**Product:** two-lane roller transfer robot (driverless floor vehicle)

**Who needs it and why**
- Warehouses whose fixed roller stations are fed by hand trolleys.
- In one halt it hands over a full box or tray stack and takes an empty one back.

**Load and stations**
- 100 kg on each lane; boxes 400 to 600 mm long and up to 500 mm wide.
- Station: two lanes 760 mm apart, 550 mm between guides, roller tops 448 mm high, running at 0.3 m/s.
- Infrared couplers at each lane mouth, 341 mm high; position codes on the floor.
- Loads stay aboard while driving. A full box that arrives at full lane speed must not break anything.

**Vehicle**
- At most 1800 x 1350 x 900 mm, and 400 kg empty.
- Turns on the spot within a 2.2 m circle.
- At least 1 m/s, both ways, and over 5 % ramps fully laden.
- From full speed it stops within 1.0 m of a person being detected, also on a dusty floor (friction 0.4).
- Four hours' work between charges, at a 48 V side-contact charger.

**Safety**
- ISO 3691-4.
- Detects people standing, and lying down (a body 200 mm thick), before touching them.
- Emergency stop at each end. A dead robot can be pushed away.

**Service**
- Battery and drive wheels can be changed with the conveyor deck in place.
- The whole robot can be lifted by crane.

**Environment**
- Indoors, 5 to 40 °C, dusty concrete.

**Volume and making**
- 100 a year, with small changes for each site.
- We build industrial vehicles and conveyors. Our own shop and regional suppliers cover casting, machining, moulding, sheet and tube work, welding, coating, electronics and final assembly; drives and controls come from catalogues.

# The design

**What the brief asks of the machine**

At the mass limit the laden robot weighs 400 + 200 = 600 kg. Holding speed up a 5 % ramp, with 2 % rolling drag, takes 600 x 9.81 x 0.07 = 412 N. Changing speed at 1.5 m/s² adds 900 N. A box at 0.3 m/s carries ½ x 100 x 0.3² = 4.5 J into whatever holds it.

**1. Lanes run across the direction of travel**

Lanes along the vehicle would need 760 + 550 = 1310 mm for the loads alone. Within 1350 that leaves 20 mm a side for guide, rail and wall. Laid across, they let the robot pull up alongside a station and serve both lanes without turning. Walls of 125, lanes of 590 and a divider of 170 make 1600 mm; the safety edges bring it to 1630 x 1190.

**2. Two driven wheels at mid-length, four castors**

Driven wheels near one end, at x = 625, would make the far corner sweep hypot(815 + 625, 595) = 1.56 m, a 3.1 m circle. In the middle the circle is 1.99 m. Four 125 mm castors stand at ±625, ±350. Laden, they share about 2.3 kN and are rated at 200 kg each.

**3. Sprung arms keep the wheels on the floor**

At the foot of a 5 % ramp a fixed middle wheel would hang 625 x 0.05 / 2 = 15.6 mm clear. So each wheel rides on a 15 mm steel arm, pivoted 190 mm away and 58 mm above the floor. It can drop 20 mm and rise just under 16.

- Two springs of 3.2 N/mm, pressed 112 mm, give 717 N. Through the lever 340/190, and with the drive's own weight, that puts about 1.42 kN on each wheel.
- The low, distant pivot matters in braking: toward -X each newton takes only 58/190 = 0.31 N off the wheel.
- At the estimated 520 kg laden, a 1.5 m/s² stop needs friction of about 0.3 on the level, 0.4 down the ramp and just under 0.5 at its foot.

More preload would grip better, but at the estimated 320 kg the empty robot weighs 3.14 kN and its driven wheels already carry 2.84 kN. The castors keep only about 300 N between them.

**4. Wheel drive**

| Each wheel | Needed at 600 kg | Available |
|---|---|---|
| Steady, up the ramp | 21 Nm | 34 Nm |
| With 1.5 m/s² | 66 Nm | 100 Nm peak; gearbox 110 Nm |
| Speed | 1 m/s | 100 rpm, 1.05 m/s |

A 400 W, 48 V servo with spring brake drives a 30:1 planetary gearbox with a hollow output. The wheel has its own shaft in two 6205 bearings, so the gearbox carries torque only. On a ramp crest the outer bearing takes 1740 x 56.5/35 = 2.8 kN from the wheel's upright load, against a static rating of 7.8 kN. The tyre is a bought press-on ring on a 6061 centre.

**5. A welded chassis under a separate deck**

The chassis is mainly 4 mm S235 plate, tabbed and slotted so that the pieces locate each other. A bolted profile frame would hold the arm pivots by friction; here the lugs are welded, then reamed in line. The deck is a frame of 40 x 40 x 2 tube on four M10 screws, with two pilots to lead it on. One combined frame would bury the drives, which go in from above. The screws have 2 mm of play each way for the two weldments' errors.

**6. One motor roller drives each lane**

Rollers of 50 mm at 120 mm pitch put at least three under a 400 mm box: 33 kg each, against 110 for the idle rollers. Only about 100 mm is free between rollers and pans, and the stops and cables need it, so the motor goes inside a roller. Its 2.5 Nm gives 2.5/0.025 = 100 N. Ribbed belts link the other nine, inside the divider where its skins guard them.

**7. Load stops swing, they don't lift**

The finger stands 88 mm above the rollers. A lifting one with its drive in line below needs 88 mm for itself and 88 for its stroke, while roller top to pan is 154. A finger that falls sideways in the 70 mm gap between two rollers fits.

- It weighs 0.5 kg and needs about 0.5 Nm; the worm motor gives 1.8 Nm and holds by itself.
- A sensor 108 mm before the pad slows the box to 0.05 m/s, which takes 44 mm at rated torque.
- For an unslowed box I allow 1400 N. The beam backs the finger up to 96 mm below that load, so the stress is 1400 x 96 / (26 x 12²/6) = 215 MPa in S355.
- A tolerance ring slips at 6 Nm and spares the worm.

**8. Seeing people**

Two laser scanners on opposite corners look along a slot round the body. They stand on the castor beams, which puts their beam about 213 mm high. That keeps the skirt whole for hatch and charging port, but the beam passes over a body 200 mm thick. Of the safety devices only the edges, 25 to 62 mm high, meet it, and these leave 308 mm open on each side at the wheels. Before release both scanners and their slot must come down until the beam meets such a body clearly below its top, at ramps too; the girders' ends, hatch, charging port and the gear behind the skirt must make way for them. A 200 mm thick dummy, laid before each end and each side, must then show that the robot, driving and turning, stops short of it. The model doesn't have these changes yet: its scanners and slot are still at the height that puts the beam about 213 mm up.

**9. Supply and cables**

The 48 V, 40 Ah pack holds 1.92 kWh, or 480 W for four hours. It feeds a 70 A fuse, an isolator and the drives' contactor; a converter makes 24 V. Motor cables hang in loops for the arms' travel. Four plugs behind the far side cover part deck from chassis. A standby pack lifts the wheel brakes for pushing, only while a key is turned and a button held.

**Making, at 100 a year**

- **Frames, arms, rails, brackets:** mostly S235, laser-cut and folded or sawn from tube, with S355 for castor beams and fingers. Site changes need no new tools.
- **Covers:** 1.5 mm DC01, folded or rolled, welded, powder coated. Their 10 mm holes under rosettes take up the frames' errors.
- **Shafts, pins, housings, bosses:** turned steel; bores that must line up after welding are finished then.
- **Stop housings:** milled 6061. **Guides:** stainless 304, since boxes rub on them.
- **Bought:** motors, gearboxes, tyres, rollers, castors, bearings, belts, battery, sensors, controls.

**Assembly**

1. Weld chassis, arms, deck frame and covers; ream, drill and coat.
2. Fit safety edges, castors, spring rods and floor camera.
3. Build each drive on the bench, lower it over its rods, push in the pivot pin, then run down the spring nuts.
4. Fit power board, electronics plate, switchgear and scanner brackets.
5. Slide in the battery and clamp it.
6. Build the deck aside: pans, lanes, divider, walls, guides, fascias.
7. Lower the deck on to its pilots, fit four screws and four plugs.
8. Fit end bands, scanners, end skirts, side bands and side covers.

**Service:** the battery slides out over the far girder. A wheel's screws are reached through a girder window; with the robot raised, the wheel drops through the base plate.

**Check against the brief**

| Target | Verdict |
|---|---|
| 1800 x 1350 x 900 mm | Met: 1630 x 1190 x 815 |
| 400 kg empty | Met by estimate: 320 kg; to be weighed |
| 2.2 m turning circle | Met: 1.99 m |
| Station sizes, 0.3 m/s | Met: lanes 2 x 380 = 760 mm apart, 590 - 2 x 20 = 550 mm between guides, roller tops at 448 mm; π x 0.05 x 115/60 = 0.30 m/s |
| 100 kg a lane | To be tested, above all on the motor roller |
| Boxes to 600 x 500 mm, kept aboard | Met: 696 mm between the stops' pads, 550 mm between guides |
| 1 m/s | Met: 1.05 m/s |
| 5 % ramp | Laden, to be tested: the arm's rise has almost nothing to spare, and shorter spring seats must give it more. Empty, the springs can lift castors at the crest: 2 x (1.42 + 0.33) = 3.5 kN against 3.14. This stays open; softer springs must be worked out, without losing the grip for braking |
| Stop within 1.0 m | To be tested: 0.21 m to respond and about 0.44 m at the ramp foot on a dusty floor |
| Unslowed box | To be tested: 215 MPa at the assumed 1400 N |
| Four hours | To be tested |
| Charger, couplers, floor codes | Provided for; to be tested at a station |
| 5 to 40 °C, dust | To be tested |
| Standing person, ISO 3691-4 | To be tested and assessed |
| Lying person | **Missed:** the beam is too high. Section 8 says what must change |
| Emergency stop at each end | Met: one in the top of each end wall |
| Pushing when dead | The brakes can be lifted; the force to push against the gearboxes is to be tested |
| Battery and wheel change | Met: the battery's top, at 241 mm, passes under the side band at 247; the 200 mm wheel drops through a well of 206 x 162 |
| Crane lift | Provided for: threads for four M12 eye bolts, reached between the rollers; the slings must be long enough to rise clear of these. Strength isn't shown yet: the post tubes, their welds and the deck's four screws must be worked out, then proof-loaded |

design.py (build123d, millimetres) builds the pieces and their assembly, and ends with product, the parts list, where each made piece names the folder of its shop programs. Its other words: bodies: what moves as one, the first standing still; joins: how the copies of a body hold; joints: a tree, each at 0 in the pose drawn; stops: copies that meet at the end of a range; couples: gears, screws, belts and cables; rolls: how it runs on the floor; springs: their two ends; cables: drawn only; order: each copy with the way it comes from, and how far; show: about six seconds of the product at work; along: threaded on before the wire is fixed; carries: the load of its use; yearly: how many are made in a year; spec: the ratings, loads, sizes and flows of such a product; drives: what moves each axis; tools: tool points with their payload. Part 1 of 5:

FILE: design.py
"""Two-lane roller transfer robot: a differential-drive chassis under a conveyor deck.

X runs along the vehicle, Y along the lanes. Both ends are alike after half a turn about Z,
so sizes and places are given for the right end and the right lane. The near drive mirrors the far one.
"""
import math

from build123d import *


# ---- Body
LENGTH, WIDTH, HEIGHT = 1600, 1160, 720
HALF_L, HALF_W = LENGTH / 2, WIDTH / 2
SKIN = 1.5  # all covers
SEAM = 1  # gap between covers
COVER_HOLE = 10  # for M5 and M6: 2 each way, under the rosettes, takes up the welded frames' errors
CORNER_R = 20
CLEARANCE = 25  # floor to bumpers
SKIRT_Z, LEDGE_Z, SOFFIT_Z, DECK_Z, FASCIA_Z = 63, 192, 247, 292, 420
SLOT_DEPTH = 100  # the scanners look along this slot
NECK_X, NECK_Y, NECK_CUT = HALF_L - SLOT_DEPTH, HALF_W - SLOT_DEPTH, 80
SEAM_X = 568  # side covers meet end covers
WHEEL_TAB = 306  # the skirt reaches down between the bumpers
FACET, FACET_Z, FACET_LAP = 70, 115, 14  # the corner under each scanner
FACET_WINDOW, FACET_WINDOW_Z = (72, 38), 163
COVER_SCREW_X, SKIRT_SCREW_Z, BAND_SCREW_Z = 545, 92, 269
END_SCREW_Y, WALL_SCREW_Z = (-400, 0, 400), 315
ROSETTE_D, ROSETTE_H, ROSETTE_SINK = 25, 4, 13.5
PORT_X, PORT_Z, PORT, PORT_OPENING, PORT_SCREWS = -340, 117, (155, 71), (112, 52), [(-67, -12), (67, -12)]  # charging port
PORT_PLATE = (174, 76)  # lies flush in the skirt, like the hatch
CONTACT, CONTACT_X, CONTACT_SUNK = (32, 14, 8), 24, 4
PORT_LIP, PORT_BODY, PORT_PIN = 3, 17, (8, 18)  # depth
SLEEVE_D, SLEEVE_HOLE, SLEEVE_L = 8, 8.5, PORT_LIP + PORT_BODY - CONTACT_SUNK - CONTACT[2]
HATCH_X, HATCH_Z, HATCH, HATCH_SCREW = 344, 112, (180, 76), 80
HATCH_FRAME_T, WINDOW_T = 4, 3
NAME_PLATE, NAME_PLATE_AT = (134, 85, 1), (-671, 120)
SIDE_SENSOR, SIDE_SENSOR_AT = (48, 36), (629, 124)
BUMPER_OUT = 15
ANTENNA, ANTENNA_Z, ANTENNA_STUD, ANTENNA_HOLE = (60, 8), 150, (12, 14), 12.5  # one on each end, outside the steel

# ---- Walls, divider, guides
WALL_T, DIVIDER_T = 125, 170
DIVIDER_SEAM = 12
WALL_X = HALF_L - WALL_T
LANE_W = WALL_X - DIVIDER_T / 2
LANE_X = DIVIDER_T / 2 + LANE_W / 2
HOOD_Z = 456  # the walls' lane-side skins end behind the guides
GUARD_Z, GUARD_SLOT = 396, 56  # the divider's skins reach down between the rollers and guard the belts
GUIDE_Z, GUIDE_H, GUIDE_OUT, GUIDE_STRAIGHT, GUIDE_END, GUIDE_FLARE = 512, 108, 20, 520, 576, 17
GUIDE_SCREW_Y, CUP_D, CUP_BORE, CUP_FLOOR = 215, 20, 11, 4
EYES = ((390, 505), (480, 614))  #: a box passing the stop, a box that juts out
EYE_WINDOW, EYE_SLOT, EYE, EYE_SCREW = (30, 24), (24, 50), (24, 44, 12.5), 18
REFLECTOR = (40, 50, 4)  # on the divider; the lower ones lie behind the guide's slots
STOP_POCKET, STOP_POCKET_AT = (78, 140), (734, -420)
BUTTON_POCKET, BUTTON_POCKET_AT = (50, 300), (751, 0)
BUTTON_Y, RELEASE_KEY_Y = {"start": 120, "power": 60, "reset": 0, "brake release": -120}, -60
POCKET_DEPTH, POCKET_T, PANEL_HOLE, PANEL_NOTCH = 45, 2, 22.3, (3.2, 13)  # 22 mm panel devices, IEC 60947-5-1
STOP_POCKET_DEPTH = 32  # the mushroom stands 7.5 proud and latches 2.5 proud, so a flat palm works it
BEACON_AT, BEACON_D, BEACON_BASE, BEACON_H = (750, 510), 72, 36, 95
FASCIA_SCREW, FASCIA_SCREW_Z, FASCIA_LIP, FASCIA_GAP = 211, 352, 11, 1.5
COUPLER_WINDOW, COUPLER_Z = (57, 21), 341
DOCK_SENSOR_X, DOCK_SENSOR_Z, DOCK_SENSOR_HOLE = 138, 338, 18.5  # M18
DOCK_CAMERA_Z, DOCK_CAMERA_D, DOCK_CAMERA_HOLE = 348, 56, 30.5  # M30

# ---- Chassis frame
PLATE = 4
BASE_Z = 30
FLOOR_Z = BASE_Z + PLATE
BASE_X, BASE_Y, BASE_R = 790, 570, 10
WHEEL_WELL, WHEEL_WELL_Y = (206, 162), 376  # a wheel slides off its hub and drops through
ARM_WELL, ARM_WELL_X = (130, 27), -147  # the swing arm's eye hangs in this slot
CAMERA_WINDOW = 110, 90  # the floor camera sees 165 x 135 of floor
TAB_PLAY, GIRDER_TAB_X, WEB_TAB_Y, TAB, LUG_TAB, SPIGOT_D = 0.2, (-450, -150, 150, 450), (-320, 0, 320), 40, 16, 16  # tabs and spigots locate the pieces for welding
BASE_WINDOWS = {(220, 430): [(378, 0)], (170, 400): [(655, 0)], (240, 60): [(380, -515)]}  # size: places at the right end
CARRIER_T = 3
BUMPER_LEAD = (168, 48)  # x and z of the safety edge's lead
GIRDER_Y, GIRDER_X, GIRDER_Z, GIRDER_HOLE, SWITCH_SCREW = 460, 695, 155, 44, 34
GIRDER_MID = GIRDER_Y + PLATE / 2
GIRDER_WINDOW, GIRDER_WINDOW_X, WHEEL_WINDOW = (100, 60), -490, (100, 84)  # the battery's leads and the wheel screws are reached through these
REAMER_WAY = 20  # through girder and bumper carrier, in line with the pivot lugs
CREST, CREST_Z, CREST_NOTCH = (220, 50), 235, 25  # widths at foot and top; it carries the middle post above the wheel
WEB_X, WEB_Y, WEB_TOP, WEB_CREST, JOINT_Z = 226, 560, 245, (210, 150), 95
WEB_WINDOW, WEB_WINDOW_AT = (160, 100), (150, 115)
WEB_HOLES = ((30, 222), (120, 222), (510, 135), (30, HATCH_Z))
GROMMET_HOLE, TIE_HOLE, TIE_DROP = 30, 6, 26  # a cable tie through the small hole holds what passes the grommet
CASTOR_X, CASTOR_Y, CASTOR_WELL = 625, 350, 212
BEAM_T, BEAM_R, BEAM_W, BEAM_H, BEAM_END, BEAM_TAB_X = 5, 7.5, 130, 30, 104, 12
BEAM_TOP, BEAM_WINDOW, BEAM_WINDOW_PITCH = GIRDER_Z + BEAM_T, (60, 130), 170
POST_D, POST_X, POST_Y, POST_THREAD, POST_ACCESS = 25, 600, 460, 25, 26  # their screws lie under a gap between two rollers
POST_HOLE, POST_WASHER = 14, (25, 10.5, 4)  # 2 each way between the two weldments
PILOT, PILOT_HOLE = (10, 10), 13  # the two middle posts lead the deck on to its screws
SKIRT_LUG_T, SKIRT_LUG_THREAD, SKIRT_LUG_FOOT, SKIRT_LUG_IN = 12, 12, 32, 18  # the foot's middle lies so far inside the base plate's edge
SCANNER_AT, SCANNER_D, SCANNER_PLATE, SCANNER_PCD = (706, -490), 116, 6, 80
SCANNER_SCREWS, SCANNER_ACCESS = ((664, -412), (664, -442)), 14
BATTERY, BATTERY_X, TRAY_T, TRAY_H, TRAY_PLAY = (290, 660, 84), -392, 2, 30, 3  # it slides out over the far girder
BATTERY_Z = GIRDER_Z + TRAY_T
TRAY_WINDOWS = {(240, 60): (-410, 410), (200, 170): (-210, 0, 210)}  # size: places along y
CLAMP_W, CLAMP_T, CLAMP_Y, CLAMP_LIP, CLAMP_FOOT, CLAMP_SCREW = 50, 3, BATTERY[1] / 2 + 1, 30, 36, (28, 22)
PAD, PAD_SQUEEZE = (44, 20, 6), 1
CAMERA, CAMERA_Z, CAMERA_SCREW, CAMERA_FOOT, CAMERA_KNEE, BRACKET_T = (60, 60, 50), 125, (40, 30), 82, 62, 3
SHELF, SHELF_X, SHELF_RISE = (280, 860, 6), 378, 12  # electronics plate, which also spreads the drives' heat
SHELF_Z = FLOOR_Z + SHELF_RISE + SHELF[2]
SHELF_SCREWS = [(x, y) for x in (-130, 130) for y in (-420, -100, 100, 420)]
UNITS = {  # size, number of sockets, places on the electronics plate
    "Distribution block": ((70, 60, 45), 4, [(70, -360)]),
    "Contactor": ((56, 56, 70), 3, [(-65, -380)]),
    "Drive fuse block": ((70, 50, 45), 4, [(45, -300)]),
    "Precharge unit": ((56, 56, 45), 3, [(-65, -300)]),
    "Servo drive": ((140, 90, 38), 6, [(-45, 190), (-45, -200)]),
    "Converter": ((64, 160, 42), 2, [(92, -190)]),
    "Safety controller": ((120, 135, 70), 14, [(-55, 0)]),
    "Standby pack": ((70, 130, 40), 2, [(85, 20)]),
    "Main controller": ((200, 140, 60), 12, [(0, 330)]),
}
EAR, SOCKET_H = 7, 10
BOARD_T, BOARD_RISE = 1.6, 10
POWER_BOARD, POWER_BOARD_AT = (200, 110), (458, 95)  # on the far girder's outer face, behind the side cover
POWER_BOARD_HOLES = [(x, y) for x in (-76, 10, 94) for y in (-25, 49)]  # a driver passes the skirt lug and the bumper
POWER_PLUG_Y, POWER_PLUGS = 36, {"supply": -82, "right lane": -58, "left lane": -35, "standby": -16, "drives": -3, "safety": 24, "controller": 55, "near brake": 71, "far brake": 84}
PANEL_PLUG_Y, PANEL_PLUGS = -3, {"right panel": 26, "left panel": 61, "on/off": 85}
LANE_BOARD, LANE_BOARD_Y = (100, 140), -110
LANE_BOARD_HOLES = [(x, y) for x in (-44, 44) for y in (-64, 64)]
LANE_PLUGS = {"trunk": (-40, -42), "card": (-40, -14), "hub": (-40, 22), "camera": (-40, 50), "near motor": (40, -42), "far motor": (40, -14), "near sensors": (40, 14), "far sensors": (40, 42)}
DECK_SOCKETS, DECK_SOCKET_HOLE, DECK_SOCKET = ((322, 62), (292, 62)), 16.5, (16, 12, 40)  # x and z in the far girder; thread, its length, and the length with the plug

# ---- Drive; sizes named _Y are stations along the far wheel's axle
WHEEL_D, WHEEL_W, TRACK = 200, 50, 780
RIM_D, RIM_PRESS, RIM_LIP, BAND_T = 140, 0.25, (148, 3), 5  # for a press-on tyre 200/50-140, which stops on the lip
AXLE_Z = WHEEL_D / 2
WHEEL_Y = TRACK / 2 - WHEEL_W / 2
RIM_T, WHEEL_WEB_Y, WHEEL_WEB_T, WHEEL_PILOT, WHEEL_PCD, WHEEL_SCREWS = 10, 395, 10, 40, 62, 6
ARM_Y, ARM_T, ARM_R, ARM_BORE, ARM_PCD = 315, 15, 62, 80, 100
ARM_MID = ARM_Y + ARM_T / 2
ARM_WAIST, ARM_NOSE, ARM_EYE_R, ARM_TAIL, ARM_RAMP = 50, 24, 28, (12, -10), ((-40, 40), (-105, 12))  # the tail's top and bottom
PIVOT_X, PIVOT_Z = 190, 58  # both pivots lie to the left of the wheels, far and low: braking takes only 0.3 N off a wheel for each N
PIVOT_D, PIVOT_BUSH, BOSS_D, BOSS_Y, BOSS_L = 16, (16, 22, 16, 28), 36, 270.2, 109.6
PIVOT_LUG_T, PIVOT_LUG_R, PIVOT_LUG_TOP, PIVOT_LUG_Y = 12, 22, 46, (255, 384)
PIN_D, PIN_Y, PIN_END, PIN_THREAD = PIVOT_D - 0.04, PIVOT_LUG_Y[0], PIVOT_LUG_Y[1] + PIVOT_LUG_T, 18
PIN_L = PIN_END - PIN_Y
PIVOT_SHIM = (28, 16.2, 1)  # peeled to suit the welded lugs
KEEPER_W, KEEPER_REACH, KEEPER_T = 22, 28, 4
SPRING_X, SPRING_SPREAD, SPRING_D, SPRING_WIRE, SPRING_COILS, SPRING_FITTED, SPRING_FREE = 150, 35, 56, 5, 15, 138, 250
SPRING_SPOTS = [(SPRING_X, side * (ARM_MID + s * SPRING_SPREAD)) for side in (1, -1) for s in (-1, 1)]
SPRING_SHELF, SHELF_HOLE, BUFFER_D, BUFFER_T = (70, 130, 8), (28, 18), 34, 10
BUFFER_WASHER = (37, 13, 3)  # ISO 7093, carries the whole of the lower buffer
SPRING_DROOP, SPRING_BUMP = 38, 30  # at the shelf; 20 and 16 at the wheel, enough for the foot and the crest of a 5 % ramp
FOOT_H, FOOT_THREAD, ROD_L, ROD_IN = 21, 16, 245, 13
SEAT_T, SEAT_BORE, SEAT_SPIGOT, SEAT_CUP, SEAT_FLOOR, SEAT_PILOT = 4, 12.5, 38, 30, 4, (45, 10)  # the cup takes a deep 18 mm socket
SEAT_DEPTH = SPRING_FITTED - SPRING_BUMP - BUFFER_T
HUB_BEARING, HUB_BEARING_Y, HUB_SPACER, SPACER_BORE, INNER_SPACER = (25, 52, 15, 33.6), 326, 20, 45, (32, 25.2)  # 6205
HUB_LIP_Y = HUB_BEARING_Y + 2 * HUB_BEARING[2] + HUB_SPACER
HOUSING_Y, HOUSING_D, HOUSING_FLANGE, HOUSING_FLANGE_T, HOUSING_LIP, HUB_SHOULDER = 319, 68, 120, 10, 44, 32
HUB_FLANGE, HUB_FLANGE_T, STUB_D, STUB_Y, HUB_KEY, HUB_KEY_Y = 84, 12, 20, 284, (6, 25, 3.5), 300
GEARBOX_L, GEARBOX_SQUARE, GEARBOX_FLANGE_T, RATIO = 115, 90, 10, 30
MOTOR_Y = ARM_Y - GEARBOX_L
MOTOR_SQUARE, MOTOR_PILOT, MOTOR_PCD, MOTOR_SHAFT, MOTOR_KEY = 60, 50, 70, 14, (5, 20, 3)  # 60 mm servo flange
MOTOR_L, BRAKE_L, ENCODER_L = 95, 33, 22

# ---- Deck frame
TUBE, TUBE_WALL, TUBE_R, LUG_T, LUG_W, LUG_Z, LUG_TOP = 40, 2, 4, 8, 24, 257, 365
FASCIA_LUG_STEP = 3, 300  # depth and top of the relief that lets the end band slide by
FRAME_X, FRAME_Y = HALF_L - SKIN - LUG_T, HALF_W - SKIN - LUG_T
TUBE_Y, TUBE_Z = FRAME_Y - TUBE / 2, DECK_Z - TUBE / 2
RAIL_PAD, RAIL_SLACK = (84, 30, 10), 11  # the holes in the rails' feet, for M8
LIFT_Y, LIFT_BOSS, LIFT_HEAD, LIFT_THREAD, LIFT_ACCESS = 240, 22, (25, 3), 26, 32  # four M12 eye bolts, between the rollers, lift the deck or the whole robot
RIVET_HOLE, RIVET_HEAD = 6, (6.9, 0.5)  # M4 blind rivet nuts
PAN_Z = DECK_Z + RIVET_HEAD[1]
PAN_X, PAN_Y, PAN_LIP, PAN_SCREW_X, PAN_GROMMET_X = (45, 673), 570, 11, (110, 650), 110
COUPLER, COUPLER_SCREW = (64, 36, 62), 42
LOAD_SENSOR_X, ARRIVED_Y, SLOW_Y = LANE_X + 140, 336, 240  # they look up between the rollers: a box at its stop, a box that nears it, and in the middle a box on board
LOAD_SENSOR_Y = (-ARRIVED_Y, -SLOW_Y, 0, SLOW_Y, ARRIVED_Y)

# ---- Lanes
ROLLER_D, ROLLER_WALL, ROLLER_PITCH, ROLLERS, ROLLER_TOP = 50, 1.5, 120, 10, 448
ROLLER_Z = ROLLER_TOP - ROLLER_D / 2
ROLLER_Y = [(k - (ROLLERS - 1) / 2) * ROLLER_PITCH for k in range(ROLLERS)]
DRIVEN = 4  # the motor roller
RAIL_X, SPAN, RAIL_T, RAIL_Y, RAIL_TOP, RAIL_FOOT, RAIL_LIP = 41.5, 635, 3, 572, 452, 40, 22
RAIL_Z = DECK_Z + RAIL_PAD[2]
RAIL_SCREW, LIP_SCREW, LIP_SCREW_Y = 31, 15, (150, 435)  # from the rail's face
RAIL_HOLE_Y, RAIL_HOLE_Z = (200, 495), 350  # cable holes of the inner and the outer rail, besides the middle one
CARD, CARD_Y, CARD_Z, CARD_SOCKETS = (166, 60, 32), 200, 345, {"Roller card": 3, "Junction box": 18}
TORQUE_SCREW, TORQUE_DROP = 15, 38
HEX, HEX_HOLE, AXLE_OUT = 11, 11.2, 12  # the motor roller's 11 mm conveyor axle
AXLE_D, AXLE_THREAD, AXLE_PLAY = 15, 15, 0.2  # the followers' axles, tapped M8
END_GAP, HEAD_L, CAP_L, CAP_D, SPIGOT_L = 3, 65, 17, 49, 16
TUBE_L = SPAN - 2 * END_GAP - HEAD_L - CAP_L
PULLEY_D, PULLEY_L, VEE_PITCH, VEE_ANGLE, VEE_DEPTH, VEE_ROOT = 43, 29, 2.34, 40, 2.1, 0.4  # ISO 9982 section PJ
GROOVES = [8 + k * VEE_PITCH for k in range(9)]
BELT_RIBS, BELT_BACK, RIB_H, BELT_AT = 3, 1.6, 1.7, (GROOVES[2], GROOVES[6])
DIVIDER_TRAY_Y, TRUNK_WINDOW, TRAY_GAP, TRAY_LEAD = 240, (44, 50), 0.3, (6, 22)  # the tray's arms lean in at the top and lead the divider on
WALL_BRACKET_T, BRACKET_SPINE, BRACKET_ARM = 4, 24, 25  # sheet, height of the foot, half width of the arms

# ---- Load stops. Their own frame: x the way that the finger falls, y up, z toward the lane's end.
STOP_Y, STOP_Z, STOP_LEAN = 360, 335, 30
FINGER_W, FINGER_T, FINGER_L = 26, 12, 188
FINGER_PAD_Y, FINGER_SCREWS = 115, [(0, 152), (0, FINGER_L)]  # the pad faces the box, from just above the rollers to the tip
FINGER_PAD_T, FINGER_PAD_SINK = 6, 12  # the screws' heads lie 1.5 under its face
STOP_SHAFT, STOP_BUSH, STOP_WASHER = 12, (12, 18, 12, 24), (24, 12.2, 0.5)
FINGER_BORE, FINGER_SLIP = 14, 6  # for a tolerance ring; at so many N m it holds a box that rubs on the finger, and slips before a blow strips the worm
STOP_BOX, STOP_BOX_T, STOP_PLAY, STOP_FLOOR = (-48, 60, -30, 57), 42, 0.75, 10
STOP_FACE = FINGER_T / 2 + STOP_PLAY
STOP_BACK = STOP_FACE - STOP_BOX_T
STOP_SCREWS, STOP_THREAD = ((-26, -22), (26, -22), (-26, 45)), 16
STOP_SENSORS, STOP_SENSOR_L = ((0, 44), (46, 0)), 45
STOP_BEAM_T, STOP_BEAM_SCREWS = 12, (-15, 42)
COLLAR_D, COLLAR_BORE, SET_SCREW, SET_SCREW_Z, WORM_GRIP, WORM_SINK = 20, 8.05, 5, -27, 20, 8
SENSOR_THREAD = (8, 1)

# ---- Standard parts
CLEAR = {3: 3.4, 4: 4.5, 5: 5.5, 6: 6.6, 8: 9, 10: 11}
PITCH = {3: 0.5, 4: 0.7, 5: 0.8, 6: 1, 8: 1.25, 10: 1.5, 12: 1.75}
CORE = {3: 2.5, 4: 3.3, 5: 4.2, 6: 5, 8: 6.8, 10: 8.5, 12: 10.2}
CAP_HEAD = {3: (5.5, 2.5), 4: (7, 3), 5: (8.5, 4), 6: (10, 5), 8: (13, 6), 10: (16, 8)}
CLINCH_HOLE, CLINCH_D = {3: 4.2, 4: 5.4, 5: 6.4}, {3: (6.3, 1.5), 4: (7.9, 2), 5: (8.7, 2)}
WELD_NUT, WELD_NUT_HOLE = (14, 6.5), 10.5  # DIN 929 M8
BUSH_PRESS = 0.05  # sintered bushes are sold s7, for an H7 bore
BUTTON_HEAD = {3: (5.7, 1.65, 2), 4: (7.6, 2.2, 2.5), 5: (9.5, 2.75, 3)}
SUNK_HEAD = {4: (8.96, 2.5, 1.8), 6: (13.44, 4, 2.6)}  # ISO 10642: head, key and its depth

# Swivel castor
CASTOR_D = 125  # wheel diameter
CASTOR_W = 37  # tread width
CASTOR_H = 155  # total height, floor to plate top
CASTOR_PL = 100  # plate length
CASTOR_PW = 85  # plate width
CASTOR_PT = 3  # plate thickness
CASTOR_HX = 80  # bolt holes apart, along the plate's length
CASTOR_HY = 60  # bolt holes apart, along its width
CASTOR_HOLE = 9  # bolt hole
CASTOR_OFF = 38  # axle behind the swivel axis
CASTOR_HUB = 44  # hub length, between the fork's legs
CASTOR_AXLE = 10  # axle bolt
CASTOR_T = 3  # fork sheet thickness
CASTOR_RACE = 64  # diameter of the swivel bearing
CASTOR_RH = 11  # height of the swivel bearing

# Worm gearmotor
WORM_BOX_L = 58  # gearbox length
WORM_BOX_W = 40  # gearbox width
WORM_BOX_H = 33  # gearbox height
WORM_END = 18  # from the shaft to the gearbox's far end
WORM_MOTOR = 31.5  # motor diameter
WORM_MOTOR_L = 52  # motor length
WORM_SHAFT = 8  # output shaft's diameter
WORM_OUT = 15  # shaft beyond the mounting face
WORM_FLAT = 7  # shaft across its flat
WORM_FLAT_L = 12  # length of the flat
WORM_BOSS = 13  # diameter of the bush round the shaft
WORM_BOSS_H = 1  # height of that bush
WORM_HX = 48  # fixing holes, along the gearbox
WORM_HY = 30  # fixing holes, across
WORM_SCREW = 4  # fixing thread, metric coarse
WORM_DEEP = 6  # depth of the thread

# Emergency stop
ESTOP_D = 22  # threaded body in the hole
ESTOP_COLLAR = 29.5  # collar diameter
ESTOP_COLLAR_H = 11  # collar height
ESTOP_HEAD = 40  # mushroom head diameter
ESTOP_HEAD_H = 19  # head height
ESTOP_RISE = 39  # head's top above the panel
ESTOP_TRAVEL = 5  # travel to the latch
ESTOP_PANEL = POCKET_T  # panel thickness
ESTOP_MAX_PANEL = 5  # thickest panel
ESTOP_NUT = 29  # fixing ring diameter
ESTOP_NUT_H = 6  # fixing ring height
ESTOP_DEEP = 47  # depth behind the panel's front
ESTOP_BLOCK_W = 10  # width of one contact block
ESTOP_BLOCK_L = 38  # length of the contact blocks
ESTOP_BLOCKS = 3  # contact blocks side by side
ESTOP_SCREW = 5.5  # head of a terminal screw

# Push button
PUSH_BEZEL = 29.5  # bezel diameter
PUSH_BEZEL_H = 11  # bezel height
PUSH_THREAD = 22  # barrel thread, major diameter
PUSH_BUTTON = 22.5  # button diameter
PUSH_TRAVEL = 4  # button travel
PUSH_PANEL = POCKET_T  # panel thickness
PUSH_BLOCKS = [-10, 0]  # x of each contact block's middle
PUSH_BLOCK_L = 40  # contact block length, along y
PUSH_DEPTH = 52  # depth behind the panel's front
LOCK_H, LOCK_SLOT, LOCK_TURN = 16, (2, 9, 12), 90  # the key switch of the same range: its cylinder's height, keyway and turn

# Shaft circlip
SHAFT_CLIP_T = 1.2  # ring thickness
SHAFT_CLIP_LUG = 4.4  # height of the lugs, across the ring
SHAFT_CLIP_B = 3  # ring's width opposite the gap
SHAFT_CLIP_HOLE = 2  # plier holes
SHAFT_CLIP_WIDE = 4  # width of a lug, along the ring
SHAFT_CLIP_GROOVE = 23.9  # groove diameter
SHAFT_CLIP_SLOT = 1.3  # groove width
SHAFT_CLIP_GAP = 4.2  # gap between the lugs, fitted

# Bore circlip
BORE_CLIP_T = 2  # ring thickness
BORE_CLIP_LUG = 6.7  # height of the lugs, across the ring
BORE_CLIP_B = 4.7  # ring's width opposite the gap
BORE_CLIP_HOLE = 2.5  # plier holes
BORE_CLIP_GROOVE = 55  # groove diameter
BORE_CLIP_SLOT = 2.15  # groove width
BORE_CLIP_GAP = 7.6  # gap between the lugs, fitted
WORM_SCREWS = [(WORM_END - WORM_BOX_L / 2 + x * WORM_HX / 2, y * WORM_HY / 2) for x in (-1, 1) for y in (-1, 1)]

BOTH = (-1, 1)
UP, DOWN = (Align.CENTER, Align.CENTER, Align.MIN), (Align.CENTER, Align.CENTER, Align.MAX)
X, Y, Z = Vector(1, 0, 0), Vector(0, 1, 0), Vector(0, 0, 1)


# ---------------------------------------------------------------- features that many pieces use
def bent(plane, corners, t, r=None):
    """The section of a folded sheet. The corners lie on one face, with the metal to their left; r is the inside radius."""
    r, face = r or t, [Vector(c) for c in corners]
    left = [Z.cross(b - a).normalized() for a, b in zip(face, face[1:])]
    back = [p + (m + n) * t / (1 + m.dot(n)) for p, m, n in zip(face, left[:1] + left, left + left[-1:])]
    with BuildSketch(plane) as section:
        Polygon(*face, *back[::-1], align=None)
        for p, q, m, n in zip(face[1:], back[1:], left, left[1:]):
            outer, inner = (p, q) if m.cross(n).Z > 0 else (q, p)
            fillet(section.vertices().sort_by_distance(outer)[0], r + t)
            fillet(section.vertices().sort_by_distance(inner)[0], r)
    return section.sketch


def turned(*corners):
    """The half section of a round piece, from corners (diameter, z)."""
    with BuildSketch(Plane.XZ) as section:
        Polygon(*[(d / 2, z) for d, z in corners], align=None)
    return section.sketch


def face_at(origin, normal):
    return Plane(origin, z_dir=normal)


def drill(plane, spots, d, depth):
    """Holes that go from the plane into the piece."""
    with Locations(plane), Locations(*spots):
        Cylinder(d / 2, depth, align=DOWN, mode=Mode.SUBTRACT)


def blind(plane, spots, d, depth):
    """Blind holes that end in the drill's point."""
    drill(plane, spots, d, depth)
    with Locations(plane.offset(-depth)), Locations(*spots):
        Cone(0, d / 2, d / 2 * math.tan(math.radians(20)), align=DOWN, mode=Mode.SUBTRACT)


def tap(plane, spots, m, depth):
    """Blind threads, drilled three pitches deeper."""
    blind(plane, spots, CORE[m], depth + 3 * PITCH[m])
    drill(plane, spots, m, depth)


def window(plane, spots, size, r, depth):
    """Openings with round corners that go from the plane into the piece."""
    with BuildSketch(plane) as opening, Locations(*spots):
        RectangleRounded(*size[:2], r)
    extrude(opening.sketch, amount=depth, dir=-plane.z_dir, mode=Mode.SUBTRACT)


def ring_of(pcd, count, start=0):
    return [(pcd / 2 * math.cos(a), pcd / 2 * math.sin(a)) for a in (math.radians(start + 360 * k / count) for k in range(count))]


def grid(dx, dy):
    return [(x * dx / 2, y * dy / 2) for x in BOTH for y in BOTH]


def opposite(spots):
    """The spots, and the same after half a turn."""
    return [(s * x, s * y) for s in (1, -1) for x, y in spots]


def open_box(size, height, t, hole_spots=()):
    """A tray with four folded sides; size is inside, the floor's underside lies on z = 0."""
    x, y = size[0] / 2 + t, size[1] / 2 + t
    with BuildPart() as tray:
        extrude(bent(Plane.XZ, [(-x, height), (-x, 0), (x, 0), (x, height)], t), amount=y - 2 * t, both=True)
        extrude(bent(Plane.YZ, [(-y, height), (-y, 0), (y, 0), (y, height)], t), amount=x - 2 * t, both=True)
        if hole_spots:
            drill(Plane.XY.offset(t), hole_spots, PANEL_HOLE, t)
            with Locations(*hole_spots):
                Box(*PANEL_NOTCH, t, align=(Align.CENTER, Align.MIN, Align.MIN), mode=Mode.SUBTRACT)
    return tray.part


def flat(size, r):
    """A plain rectangle of sheet, on z = 0."""
    with BuildPart() as sheet:
        with BuildSketch():
            RectangleRounded(*size[:2], r)
        extrude(amount=size[2])
    return sheet.part


def sleeve(outside, bore, length):
    with BuildPart() as ring:
        Cylinder(outside / 2, length, align=UP)
        Hole(bore / 2)
    return ring.part


# ---------------------------------------------------------------- chassis frame
def slots(plane, spots, size, depth):
    """Square-cornered slots for tabs of this size."""
    with Locations(plane), Locations(*spots):
        Box(size[0] + TAB_PLAY, size[1] + TAB_PLAY, depth, align=DOWN, mode=Mode.SUBTRACT)


SCANNER_HOLES = ring_of(SCANNER_PCD, 3, 90)


def make_base_plate():
    top = Plane.XY.offset(PLATE)
    with BuildPart() as plate:
        with BuildSketch():
            RectangleRounded(2 * BASE_X, 2 * BASE_Y, BASE_R)
        extrude(amount=PLATE)
        drill(top, grid(2 * CASTOR_X, 2 * CASTOR_Y), CASTOR_WELL, PLATE)
        window(top, [(0, 0)], CAMERA_WINDOW, 10, PLATE)
        window(top, opposite([(0, WHEEL_WELL_Y)]), WHEEL_WELL, 10, PLATE)
        window(top, [(ARM_WELL_X, s * ARM_MID) for s in BOTH], ARM_WELL, 5, PLATE)
        for size, spots in BASE_WINDOWS.items():
            window(top, opposite(spots), size, 20, PLATE)
        slots(top, opposite([(x, GIRDER_MID) for x in GIRDER_TAB_X]), (TAB, PLATE), PLATE)
        slots(top, opposite([(WEB_X + PLATE / 2, y) for y in WEB_TAB_Y]), (PLATE, TAB), PLATE)
        slots(top, [(-PIVOT_X, s * (y + PIVOT_LUG_T / 2)) for y in PIVOT_LUG_Y for s in BOTH], (LUG_TAB, PIVOT_LUG_T), PLATE)
        slots(top, grid(2 * COVER_SCREW_X, 2 * (BASE_Y - SKIRT_LUG_IN)), (SKIRT_LUG_T, LUG_TAB), PLATE)
        slots(top, opposite([(BASE_X - SKIRT_LUG_IN, y) for y in END_SCREW_Y]), (LUG_TAB, SKIRT_LUG_T), PLATE)
        drill(top, SPRING_SPOTS, SPIGOT_D, PLATE)
        drill(top, opposite([(SCANNER_AT[0] + x, SCANNER_AT[1] + y) for x, y in SCANNER_HOLES]), SCANNER_ACCESS, PLATE)  # a driver reaches the scanners' screws
        drill(top, [(SHELF_X + x, y) for x, y in SHELF_SCREWS], 4, PLATE)
        drill(top, [(CAMERA_FOOT, s * CAMERA_SCREW[0] / 2) for s in BOTH], 4, PLATE)
    return plate.part


def make_girder():
    """Stands along X; y is the height above the floor. Its holes serve both sides."""
    top, (foot, peak) = Plane.XY.offset(PLATE), CREST
    with BuildPart() as girder:
        with BuildSketch():
            with Locations((0, (FLOOR_Z + GIRDER_Z) / 2)):
                Rectangle(2 * GIRDER_X, GIRDER_Z - FLOOR_Z)
            Polygon((-foot / 2, GIRDER_Z), (foot / 2, GIRDER_Z), (peak / 2, CREST_Z), (-peak / 2, CREST_Z), align=None)
            with Locations(*[(x, FLOOR_Z) for x in GIRDER_TAB_X]):
                Rectangle(TAB, 2 * PLATE)
            with Locations(*[(s * (CASTOR_X + BEAM_TAB_X), GIRDER_Z) for s in BOTH]):
                Rectangle(LUG_TAB, 2 * PLATE)
            with Locations((0, CREST_Z)):
                Rectangle(POST_D + TAB_PLAY, 2 * CREST_NOTCH, mode=Mode.SUBTRACT)
            with Locations(*[(s * (WEB_X + PLATE / 2), GIRDER_Z) for s in BOTH]):
                Rectangle(PLATE + TAB_PLAY, 2 * (GIRDER_Z - JOINT_Z), mode=Mode.SUBTRACT)  # the cross webs slot in
        extrude(amount=PLATE)
        drill(top, [(HATCH_X, HATCH_Z)], GROMMET_HOLE, PLATE)
        drill(top, [(-HATCH_X, HATCH_Z)], GIRDER_HOLE, PLATE)  # the switchgear's rear terminals
        drill(top, [(-HATCH_X + s * SWITCH_SCREW, HATCH_Z) for s in BOTH], 4, PLATE)
        drill(top, [(POWER_BOARD_AT[0] - x, POWER_BOARD_AT[1] + y) for x, y in POWER_BOARD_HOLES], 3, PLATE)
        drill(top, DECK_SOCKETS, DECK_SOCKET_HOLE, PLATE)
        drill(top, [(s * PIVOT_X, PIVOT_Z) for s in BOTH], REAMER_WAY, PLATE)
        window(top, [(GIRDER_WINDOW_X, AXLE_Z)], GIRDER_WINDOW, 20, PLATE)
        window(top, [(0, AXLE_Z)], WHEEL_WINDOW, 20, PLATE)
    return girder.part


def make_cross_web():
    """Stands along Y; y is the height above the floor. Its shoulders carry the side covers' ledges."""
    top, shoulder = Plane.XY.offset(PLATE), LEDGE_Z - SKIN
    half = [(WEB_Y, FLOOR_Z), (WEB_Y, shoulder), (WEB_CREST[0], shoulder), (WEB_CREST[1], WEB_TOP)]
    with BuildPart() as web:
        with BuildSketch():
            Polygon(*half, *[(-x, y) for x, y in half[::-1]], align=None)
            with Locations(*[(y, FLOOR_Z) for y in WEB_TAB_Y]):
                Rectangle(TAB, 2 * PLATE)
            with Locations(*[(s * GIRDER_MID, FLOOR_Z) for s in BOTH]):
                Rectangle(PLATE + TAB_PLAY, 2 * (JOINT_Z - FLOOR_Z), mode=Mode.SUBTRACT)
        extrude(amount=PLATE)
        drill(top, [(s * y, z) for s in BOTH for y, z in WEB_HOLES], GROMMET_HOLE, PLATE)
        drill(top, [(s * y, z - TIE_DROP) for s in BOTH for y, z in WEB_HOLES], TIE_HOLE, PLATE)
        window(top, [(s * WEB_WINDOW_AT[0], WEB_WINDOW_AT[1]) for s in BOTH], WEB_WINDOW, 25, PLATE)
    return web.part


CASTOR_HOLES = grid(CASTOR_HY, CASTOR_HX)  # the plates lie across the vehicle, so that a driver passes the forks


def make_castor_beam():
    """Its flanges hang down, and are welded to both girders."""
    x, top, low = BEAM_W / 2, Plane.XY.offset(BEAM_T), BEAM_T - BEAM_H
    with BuildPart() as beam:
        extrude(bent(Plane.XZ, [(x, low), (x, BEAM_T), (-x, BEAM_T), (-x, low)], BEAM_T, BEAM_R), amount=GIRDER_Y - TAB_PLAY, both=True)
        Box(BEAM_END, 2 * POST_Y + POST_D + 8, BEAM_T, align=UP)  # the ends lie on the girders, under the posts
        slots(top, [(BEAM_TAB_X, s * GIRDER_MID) for s in BOTH], (LUG_TAB, PLATE), BEAM_T)
        drill(top, [(POST_X - CASTOR_X, s * POST_Y) for s in BOTH], SPIGOT_D, BEAM_T)
        drill(top, [(x, s * CASTOR_Y + y) for s in BOTH for x, y in CASTOR_HOLES], WELD_NUT_HOLE, BEAM_T)
        drill(top, [(x - CASTOR_X, y) for x, y in SCANNER_SCREWS], 5, BEAM_T)
        window(top, [(0, k * BEAM_WINDOW_PITCH) for k in (-1, 0, 1)], BEAM_WINDOW, 20, BEAM_T)
    return beam.part


def make_bumper_carrier():
    x, y, start = BASE_X + CARRIER_T, BASE_Y + CARRIER_T, WHEEL_TAB / 2 + SEAM
    with BuildPart() as carrier:
        extrude(bent(Plane.XY, [(start, -y), (x, -y), (x, y), (start, y)], CARRIER_T, BASE_R), amount=SKIRT_Z - SEAM - BASE_Z, dir=Z)
        drill(Plane.XZ.offset(y), [(BUMPER_LEAD[0], BUMPER_LEAD[1] - BASE_Z)], 10, CARRIER_T)
        window(Plane.XZ.offset(y), [(PIVOT_X, PIVOT_Z - BASE_Z)], (REAMER_WAY, REAMER_WAY), 5, 2 * y)
    return carrier.part


def make_skirt_lug():
    """Reaches over the bumper carrier to the skirt, whose inside lies at x = 0; y is the height above the floor."""
    middle = BASE_Y - SKIRT_LUG_IN - (HALF_W - SKIN)
    back = middle + SKIRT_LUG_FOOT / 2
    with BuildPart() as lug:
        with BuildSketch():
            Polygon((back - SKIRT_LUG_FOOT, FLOOR_Z), (back, FLOOR_Z), (back, SKIRT_Z + 2), (0, SKIRT_Z + 12), (0, SKIRT_SCREW_Z + 14), (-24, SKIRT_SCREW_Z + 14), align=None)
            with Locations((middle, FLOOR_Z)):
                Rectangle(LUG_TAB, 2 * PLATE)
        extrude(amount=SKIRT_LUG_T / 2, both=True)
        tap(face_at((0, SKIRT_SCREW_Z, 0), X), [(0, 0)], 6, SKIRT_LUG_THREAD)
    return lug.part


def make_pivot_lug():
    """The pivot is the origin; the cross web lies at +x. Each pair is reamed in line after welding."""
    back, low, r = WEB_X - PIVOT_X, FLOOR_Z - PIVOT_Z, PIVOT_LUG_R
    with BuildPart() as lug:
        with BuildSketch() as outline:
            Polygon((-r, low), (back, low), (back, PIVOT_LUG_TOP), (-r, PIVOT_LUG_TOP), align=None)
            fillet(outline.vertices().sort_by_distance((-r, PIVOT_LUG_TOP, 0))[0], 20)
            with Locations((0, low)):
                Rectangle(LUG_TAB, 2 * PLATE)
        extrude(amount=PIVOT_LUG_T)
        drill(Plane.XY.offset(PIVOT_LUG_T), [(0, 0)], PIVOT_D, PIVOT_LUG_T)
        drill(Plane.XY.offset(PIVOT_LUG_T), [(0, KEEPER_REACH)], 6, PIVOT_LUG_T)
    return lug.part


def make_middle_post():
    length, (d, high) = DECK_Z - TUBE - CREST_Z + CREST_NOTCH, PILOT
    with BuildPart() as post:
        revolve(turned((0, 0), (POST_D, 0), (POST_D, length - 1), (POST_D - 2, length), (d, length), (d, length + high - 5), (d / 2, length + high), (0, length + high)))
    return post.part


def spigot(bore=0):
    """The corners of a turned spigot, for a hole in the plate below z = 0."""
    d = SPIGOT_D - TAB_PLAY
    return (bore, -PLATE), (d - 1, -PLATE), (d, 0.5 - PLATE), (d, 0)


def make_short_post():
    length = DECK_Z - TUBE - BEAM_TOP
    with BuildPart() as post:
        revolve(turned(*spigot(), (POST_D, 0), (POST_D, length - 1), (POST_D - 2, length), (0, length)))
        tap(Plane.XY.offset(length), [(0, 0)], 10, POST_THREAD)
    return post.part


def make_spring_foot():
    with BuildPart() as foot:
        revolve(turned(*spigot(CORE[12]), (POST_D, 0), (POST_D, FOOT_H - 1), (POST_D - 2, FOOT_H), (CORE[12], FOOT_H)))
        drill(Plane.XY.offset(FOOT_H), [(0, 0)], 12, FOOT_THREAD)
    return foot.part


CLAMP_SPOTS = [(s * CLAMP_SCREW[0] / 2, CLAMP_Y + CLAMP_SCREW[1]) for s in BOTH]


def make_battery_tray():
    """A channel from girder to girder; the leads drop through the windows at its ends."""
    x, top = BATTERY[0] / 2 + TRAY_PLAY + TRAY_T, Plane.XY.offset(TRAY_T)
    with BuildPart() as tray:
        extrude(bent(Plane.XZ, [(-x, TRAY_H), (-x, 0), (x, 0), (x, TRAY_H)], TRAY_T), amount=GIRDER_Y + PLATE, both=True)
        for size, places in TRAY_WINDOWS.items():
            window(top, [(0, y) for y in places], size, 20, TRAY_T)
        drill(top, opposite(CLAMP_SPOTS), CLINCH_HOLE[5], TRAY_T)
    return tray.part


def make_battery_clamp():
    """Stands at the battery's far end, and laps over its top."""
    y, top = CLAMP_Y, BATTERY[2] + PAD[2] - PAD_SQUEEZE
    with BuildPart() as clamp:
        extrude(bent(Plane.YZ, [(y - CLAMP_LIP, top), (y, top), (y, 0), (y + CLAMP_FOOT, 0)], CLAMP_T), amount=CLAMP_W / 2, both=True)
        drill(Plane.XY.offset(CLAMP_T), CLAMP_SPOTS, CLEAR[5], CLAMP_T)
    return clamp.part


def make_battery_pad():
    return flat(PAD, 3)


def ear_spots(name):
    """Where the screws of the units of this name stand on the electronics plate."""
    (length, width, _), _, spots = UNITS[name]
    return [(x + dx, y + dy) for x, y in spots for dx, dy in opposite([(length / 2 + EAR, width / 2 - 10)])]


def make_electronics_plate():
    top = Plane.XY.offset(SHELF[2])
    with BuildPart() as plate:
        with BuildSketch():
            RectangleRounded(*SHELF[:2], 5)
        extrude(amount=SHELF[2])
        drill(top, SHELF_SCREWS, CLEAR[4], SHELF[2])
        drill(top, [spot for name in UNITS for spot in ear_spots(name)], 4, SHELF[2])
    return plate.part


def make_camera_bracket():
    """Its leg slants away, out of the camera's view."""
    x, middle = CAMERA[0] / 2, CAMERA_Z - FLOOR_Z
    with BuildPart() as bracket:
        extrude(bent(Plane.XZ, [(x, middle + CAMERA[2] / 2), (x, CAMERA_KNEE), (CAMERA_FOOT - 22, 0), (CAMERA_FOOT + 12, 0)], BRACKET_T), amount=CAMERA[1] / 2, both=True)
        drill(Plane.XY.offset(BRACKET_T), [(CAMERA_FOOT, s * CAMERA_SCREW[0] / 2) for s in BOTH], CLEAR[4], BRACKET_T)
        drill(Plane.YZ.offset(x + BRACKET_T), [(y, middle + z) for y, z in grid(*CAMERA_SCREW)], CLEAR[4], BRACKET_T)
    return bracket.part


def make_scanner_bracket():
    spots, top = [(x - SCANNER_AT[0], y - SCANNER_AT[1]) for x, y in SCANNER_SCREWS], Plane.XY.offset(SCANNER_PLATE)
    with BuildPart() as bracket:
        with BuildSketch():
            Circle(SCANNER_D / 2)
            with Locations((spots[0][0], spots[0][1] + 10)):
                RectangleRounded(26, 100, 5, align=(Align.CENTER, Align.MAX))
        extrude(amount=SCANNER_PLATE)
        drill(top, spots, CLEAR[5], SCANNER_PLATE)
        drill(top, SCANNER_HOLES, CLEAR[5], SCANNER_PLATE)
    return bracket.part


# ---------------------------------------------------------------- drive
def make_swing_arm():
    """The wheel's axis is z; the pivot lies at +x, the spring shelf on the tail."""
    top, tail, drop = Plane.XY.offset(ARM_T), -SPRING_X - SPRING_SHELF[0] / 2, PIVOT_Z - AXLE_Z
    with BuildPart() as arm:
        with BuildSketch():
            Polygon((0, ARM_WAIST), (0, -ARM_WAIST), (PIVOT_X, drop - ARM_NOSE), (PIVOT_X, drop + ARM_NOSE), align=None)
            Polygon(*[(tail, y) for y in ARM_TAIL], (0, -ARM_WAIST), (0, ARM_WAIST), *ARM_RAMP, align=None)
            Circle(ARM_R)
            with Locations((PIVOT_X, drop)):
                Circle(ARM_EYE_R)
        extrude(amount=ARM_T)
        drill(top, [(0, 0)], ARM_BORE, ARM_T)  # gearbox and hub housing centre in this bore
        drill(top, [(PIVOT_X, drop)], BOSS_D, ARM_T)
        drill(top, ring_of(ARM_PCD, 4), 8, ARM_T)
        drill(top, ring_of(ARM_PCD, 4, 45), 6, ARM_T)
    return arm.part


def make_pivot_boss():
    d, step, bore = BOSS_D - 0.1, ARM_Y + ARM_T - BOSS_Y, PIVOT_BUSH[1]
    with BuildPart() as boss:
        revolve(turned((bore + 1, 0), (d - 2, 0), (d, 1), (d, step), (BOSS_D + 4, step), (BOSS_D + 4, BOSS_L - 1), (BOSS_D + 2, BOSS_L), (bore + 1, BOSS_L), (bore, BOSS_L - 0.5), (bore, 0.5)))
    return boss.part


def make_spring_shelf():
    with BuildPart() as shelf:
        with BuildSketch():
            RectangleRounded(*SPRING_SHELF[:2], 8)
            with GridLocations(0, 2 * SPRING_SPREAD, 1, 2):
                SlotOverall(*SHELF_HOLE, mode=Mode.SUBTRACT)
        extrude(amount=SPRING_SHELF[2])
    return shelf.part


def make_pivot_pin():
    """Goes through both lugs; its thread takes the keeper's screw, or a puller."""
    with BuildPart() as pin:
        revolve(turned((0, 0), (PIN_D - 2, 0), (PIN_D, 1), (PIN_D, PIN_L - 0.5), (PIN_D - 1, PIN_L), (0, PIN_L)))
        tap(Plane.XY.offset(PIN_L), [(0, 0)], 8, PIN_THREAD)
    return pin.part


def make_pin_keeper():
    """Screwed to the pin's end and to the inner lug, it keeps the pin from turning and sliding."""
    with BuildPart() as keeper:
        with BuildSketch():
            SlotCenterPoint((0, KEEPER_REACH / 2), (0, 0), KEEPER_W)
        extrude(amount=KEEPER_T)
        drill(Plane.XY.offset(KEEPER_T), [(0, 0)], CLEAR[8], KEEPER_T)
        drill(Plane.XY.offset(KEEPER_T), [(0, KEEPER_REACH)], CLEAR[6], KEEPER_T)
    return keeper.part


def make_hub_housing():
    """z is the station along the axle."""
    bore, face, pilot = HUB_BEARING[1], ARM_Y + ARM_T, ARM_BORE - 0.04
    back, end, groove = face + HOUSING_FLANGE_T, HUB_LIP_Y + 4, HUB_BEARING_Y - BORE_CLIP_SLOT
    with BuildPart() as housing:
        revolve(turned((bore + 2, HOUSING_Y), (pilot - 2, HOUSING_Y), (pilot, HOUSING_Y + 1), (pilot, face), (HOUSING_FLANGE, face), (HOUSING_FLANGE, back), (HOUSING_D, back),
                       (HOUSING_D, end - 1), (HOUSING_D - 2, end), (HOUSING_LIP, end), (HOUSING_LIP, HUB_LIP_Y), (bore, HUB_LIP_Y), (bore, HOUSING_Y + 1)))
        drill(Plane.XY.offset(HUB_BEARING_Y), [(0, 0)], BORE_CLIP_GROOVE, HUB_BEARING_Y - groove)  # DIN 472 groove
        drill(Plane.XY.offset(back), ring_of(ARM_PCD, 4), CLEAR[8], HOUSING_FLANGE_T)
    return housing.part

def keyseat(d, z, key):
    """A closed DIN 6885 keyway on the +y side of a shaft along z."""
    with BuildSketch(Plane((0, d / 2 - key[2], z), x_dir=Z, z_dir=Y)) as seat:
        SlotOverall(key[1], key[0])
    extrude(seat.sketch, amount=key[0], dir=Y, mode=Mode.SUBTRACT)


def make_hub_shaft():
    """z is the station along the axle."""
    journal, stub, pilot = HUB_BEARING[0] + 0.01, STUB_D - 0.02, WHEEL_PILOT - 0.04
    flange, groove, step = WHEEL_WEB_Y - HUB_FLANGE_T, HUB_BEARING_Y - SHAFT_CLIP_SLOT, HUB_BEARING_Y - 5
    with BuildPart() as shaft:
        revolve(turned((0, STUB_Y), (stub - 2, STUB_Y), (stub, STUB_Y + 1), (stub, step), (journal - 2, step), (journal, step + 1), (journal, groove), (SHAFT_CLIP_GROOVE, groove),
                       (SHAFT_CLIP_GROOVE, HUB_BEARING_Y), (journal, HUB_BEARING_Y), (journal, HUB_LIP_Y), (HUB_SHOULDER, HUB_LIP_Y), (HUB_SHOULDER, flange), (HUB_FLANGE, flange), (HUB_FLANGE, WHEEL_WEB_Y),
                       (pilot, WHEEL_WEB_Y), (pilot, WHEEL_WEB_Y + 7), (pilot - 2, WHEEL_WEB_Y + 8), (0, WHEEL_WEB_Y + 8)))
        keyseat(STUB_D, HUB_KEY_Y, HUB_KEY)
        drill(Plane.XY.offset(WHEEL_WEB_Y), ring_of(WHEEL_PCD, WHEEL_SCREWS, 30), 8, HUB_FLANGE_T)
    return shaft.part


def make_bearing_spacer():
    return sleeve(HUB_BEARING[1] - 0.2, SPACER_BORE, HUB_SPACER)


def make_inner_spacer():
    """Faced as a pair with the bearing spacer; the second inner ring is pressed home on it."""
    return sleeve(*INNER_SPACER, HUB_SPACER)


def make_wheel_centre():
    rim, a, (lip, lip_t) = RIM_D + RIM_PRESS, WHEEL_WEB_Y - WHEEL_Y, RIM_LIP
    inside, b, end = RIM_D - 2 * RIM_T, a + WHEEL_WEB_T, WHEEL_W + lip_t
    with BuildPart() as centre:
        revolve(turned((inside, 0), (rim - 2, 0), (rim, 3), (rim, WHEEL_W), (lip, WHEEL_W), (lip, end), (inside, end), (inside, b), (WHEEL_PILOT, b), (WHEEL_PILOT, a + 1), (WHEEL_PILOT + 2, a), (inside, a)))
        drill(Plane.XY.offset(b), ring_of(WHEEL_PCD, WHEEL_SCREWS, 30), CLEAR[8], WHEEL_WEB_T)
    return centre.part


def make_wheel_spring():  # 3.2 N/mm; two give the wheel 1.4 kN, and 21 N more for each mm that it rises. Drawn as the room that its coils take
    return sleeve(SPRING_D, SPRING_D - 2 * SPRING_WIRE, SPRING_FITTED)


def make_spring_seat():
    """A cup that hangs in the spring and ends on the upper buffer. The nut bears on its floor, so it starts and comes off with the spring slack:
    11 of the rod then stand above that floor with the wheel on the ground, and 48 with the arm hanging."""
    low, floor, (pilot, long) = -SEAT_DEPTH, SEAT_FLOOR - SEAT_DEPTH, SEAT_PILOT
    with BuildPart() as seat:
        revolve(turned((SEAT_BORE, low), (SEAT_SPIGOT - 2, low), (SEAT_SPIGOT, low + 1), (SEAT_SPIGOT, -2 * long), (pilot, -long), (pilot, 0), (SPRING_D + 2, 0), (SPRING_D + 2, SEAT_T - 1),
                       (SPRING_D, SEAT_T), (SEAT_CUP + 2, SEAT_T), (SEAT_CUP, SEAT_T - 1), (SEAT_CUP, floor), (SEAT_BORE, floor)))
    return seat.part


def make_buffer():
    return sleeve(BUFFER_D, 11.6, BUFFER_T)


# ---------------------------------------------------------------- chassis covers
def make_side_cover():
    """Skirt, ledge and the back of the scanner slot, as they stand on the near side."""
    front, x = Plane.XZ.offset(HALF_W), SEAM_X - SEAM / 2
    with BuildPart() as cover:
        extrude(bent(Plane.YZ, [(-NECK_Y, SOFFIT_Z - SEAM), (-NECK_Y, LEDGE_Z), (-HALF_W, LEDGE_Z), (-HALF_W, SKIRT_Z)], SKIN), amount=x, both=True)
        with BuildSketch(front), Locations((0, (CLEARANCE + SKIRT_Z) / 2)):
            Rectangle(WHEEL_TAB, SKIRT_Z - CLEARANCE)
        extrude(amount=-SKIN)
        drill(front, [(s * COVER_SCREW_X, SKIRT_SCREW_Z) for s in BOTH], COVER_HOLE, SKIN)
        for spot, (w, h) in (((PORT_X, PORT_Z), PORT_PLATE), ((HATCH_X, HATCH_Z), HATCH)):
            window(front, [spot], (w + 2 * SEAM, h + 2 * SEAM), 4, SKIN)
    return cover.part


def make_hatch_frame():
    with BuildPart() as frame:
        with BuildSketch():
            RectangleRounded(HATCH[0] + 34, HATCH[1] + 18, 4)
            RectangleRounded(2 * HATCH_SCREW - 20, HATCH[1] - 12, 6, mode=Mode.SUBTRACT)
        extrude(amount=HATCH_FRAME_T)
        drill(Plane.XY.offset(HATCH_FRAME_T), opposite([(HATCH_SCREW, 0)]), 4, HATCH_FRAME_T)
    return frame.part


def make_hatch():
    with BuildPart() as hatch:
        with BuildSketch():
            RectangleRounded(*HATCH, 3)
        extrude(amount=SKIN)
        drill(Plane.XY.offset(SKIN), opposite([(HATCH_SCREW, 0)]), CLEAR[4], SKIN)
    return hatch.part


def port_sheet(size, t, hole):
    with BuildPart() as sheet:
        with BuildSketch():
            RectangleRounded(*size, 3)
            RectangleRounded(*PORT_OPENING, 4, mode=Mode.SUBTRACT)
        extrude(amount=t)
        drill(Plane.XY.offset(t), PORT_SCREWS, hole, t)
    return sheet.part


def make_port_frame():
    return port_sheet([side + 18 for side in PORT_PLATE], HATCH_FRAME_T, 4)


def make_port_plate():
    return port_sheet(PORT_PLATE, SKIN, CLEAR[4])


def make_side_band():
    with BuildPart() as band:
        extrude(bent(Plane.YZ, [(-HALF_W, DECK_Z - SEAM / 2), (-HALF_W, SOFFIT_Z), (-NECK_Y + SKIN, SOFFIT_Z)], SKIN), amount=SEAM_X - SEAM / 2, both=True)
        drill(Plane.XZ.offset(HALF_W), [(s * COVER_SCREW_X, BAND_SCREW_Z) for s in BOTH], COVER_HOLE, SKIN)
    return band.part


def round_the_end(start, z):
    """The plan of a skin that runs from x = start round both corners of the right end."""
    return bent(Plane.XY.offset(z), [(start, -HALF_W), (HALF_L, -HALF_W), (HALF_L, HALF_W), (start, HALF_W)], SKIN, CORNER_R - SKIN)


def inside_the_end(start, z):
    """The plan of the room inside that skin."""
    with BuildSketch(Plane.XY.offset(z)) as plan:
        with Locations((start, 0)):
            Rectangle(HALF_L - SKIN - start, WIDTH - 2 * SKIN, align=(Align.MIN, Align.CENTER))
        fillet(plan.vertices().group_by(Axis.X)[-1], CORNER_R - SKIN)
    return plan.sketch


def neck_line(inset=0):
    """The back of the scanner slot at the right end; it gives way to the scanner."""
    x, y, cut, start = NECK_X - inset, NECK_Y - inset, NECK_CUT - inset / 2, SEAM_X + SEAM / 2
    return [(start, -y), (x - cut, -y), (x, cut - y), (x, y), (start, y)]


def facet_corner(z):
    """The plan of all that lies outside the facet."""
    x, y = HALF_L - FACET, FACET - HALF_W
    with BuildSketch(Plane.XY.offset(z)) as plan:
        Polygon((x, SKIN - HALF_W), (x, -HALF_W - 5), (HALF_L + 5, -HALF_W - 5), (HALF_L + 5, y), (HALF_L - SKIN, y), align=None)
    return plan.sketch


def make_end_skirt():
    with BuildPart() as skirt:
        extrude(round_the_end(SEAM_X + SEAM / 2, SKIRT_Z), amount=LEDGE_Z - SKIRT_Z, dir=Z)
        extrude(facet_corner(FACET_Z), amount=LEDGE_Z, dir=Z, mode=Mode.SUBTRACT)
        window(Plane.XZ.offset(HALF_W), [SIDE_SENSOR_AT], (SIDE_SENSOR[0] - 6, SIDE_SENSOR[1] - 6), 2, SKIN)
        drill(Plane.YZ.offset(HALF_L), [(y, SKIRT_SCREW_Z) for y in END_SCREW_Y], COVER_HOLE, SKIN)
        drill(Plane.YZ.offset(HALF_L), [(0, ANTENNA_Z)], ANTENNA_HOLE, SKIN)
    return skirt.part


SCANNER_GAP = SCANNER_D / 2 + 3


def make_end_ledge():
    """Open behind the scanner, so that the skirt slides off along X."""
    z = LEDGE_Z - SKIN
    with BuildPart() as ledge:
        extrude(inside_the_end(SEAM_X + SEAM / 2, z), amount=SKIN, dir=Z)
        extrude(facet_corner(z), amount=SKIN, dir=Z, mode=Mode.SUBTRACT)
        with BuildSketch(Plane.XY.offset(z)):
            Polygon(*neck_line(4), align=None)
            with Locations(SCANNER_AT):
                Circle(SCANNER_GAP)
                Rectangle(HALF_L, 2 * SCANNER_GAP, align=(Align.MAX, Align.CENTER))
        extrude(amount=SKIN, dir=Z, mode=Mode.SUBTRACT)
    return ledge.part


def make_end_neck():
    """Hangs from the soffit; the ledge slides under it."""
    with BuildPart() as neck:
        extrude(bent(Plane.XY.offset(LEDGE_Z + SEAM), neck_line(), SKIN), amount=SOFFIT_Z - SEAM - LEDGE_Z, dir=Z)
    return neck.part


def make_ledge_tongue():
    """Under the neck; closes the ledge's opening."""
    start, end = SEAM_X + SEAM / 2, SCANNER_AT[0] - SCANNER_GAP / 2
    with BuildPart() as tongue:
        with BuildSketch():
            with Locations((start, SCANNER_AT[1])):
                Rectangle(end - start, 2 * (SCANNER_GAP - SEAM), align=(Align.MIN, Align.CENTER))
            Polygon(*neck_line(4), align=None, mode=Mode.SUBTRACT)
            with Locations(SCANNER_AT):
                Circle(SCANNER_GAP, mode=Mode.SUBTRACT)
        extrude(amount=SKIN)
    return tongue.part


FACET_PLANE = Plane((HALF_L - (FACET + SKIN) / 2, (FACET + SKIN) / 2 - HALF_W, FACET_WINDOW_Z), x_dir=X + Y, z_dir=X - Y)


def make_corner_facet():
    x, y, low = HALF_L - SKIN, SKIN - HALF_W, FACET_Z - FACET_LAP
    corners = [(HALF_L - FACET - FACET_LAP, y), (HALF_L - FACET, y), (x, FACET - HALF_W), (x, FACET - HALF_W + FACET_LAP)]
    with BuildPart() as facet:
        extrude(bent(Plane.XY.offset(low), corners, SKIN), amount=LEDGE_Z - SKIN - low, dir=Z)
        window(FACET_PLANE.offset(1), [(0, 0)], FACET_WINDOW, 2, SKIN + 2)  # the scanner's display shows here
    return facet.part


def make_corner_step():
    z = FACET_Z - SKIN
    with BuildPart() as step:
        extrude(inside_the_end(SEAM_X, z), amount=SKIN, dir=Z)
        extrude(facet_corner(z), amount=SKIN, dir=Z, mode=Mode.INTERSECT)
    return step.part


def make_facet_window():
    return flat((FACET_WINDOW[0] + 12, FACET_WINDOW[1] + 12, WINDOW_T), 2)


def make_end_band():
    with BuildPart() as band:
        extrude(round_the_end(SEAM_X + SEAM / 2, SOFFIT_Z), amount=DECK_Z - SEAM / 2 - SOFFIT_Z, dir=Z)
        drill(Plane.YZ.offset(HALF_L), [(y, BAND_SCREW_Z) for y in END_SCREW_Y], COVER_HOLE, SKIN)
    return band.part


def make_end_soffit():
    with BuildPart() as soffit:
        extrude(inside_the_end(SEAM_X + SEAM / 2, SOFFIT_Z), amount=SKIN, dir=Z)
        with BuildSketch(Plane.XY.offset(SOFFIT_Z)):
            Polygon(*neck_line(SKIN), align=None)
        extrude(amount=SKIN, dir=Z, mode=Mode.SUBTRACT)
    return soffit.part


def make_name_plate():
    return flat(NAME_PLATE, 2)
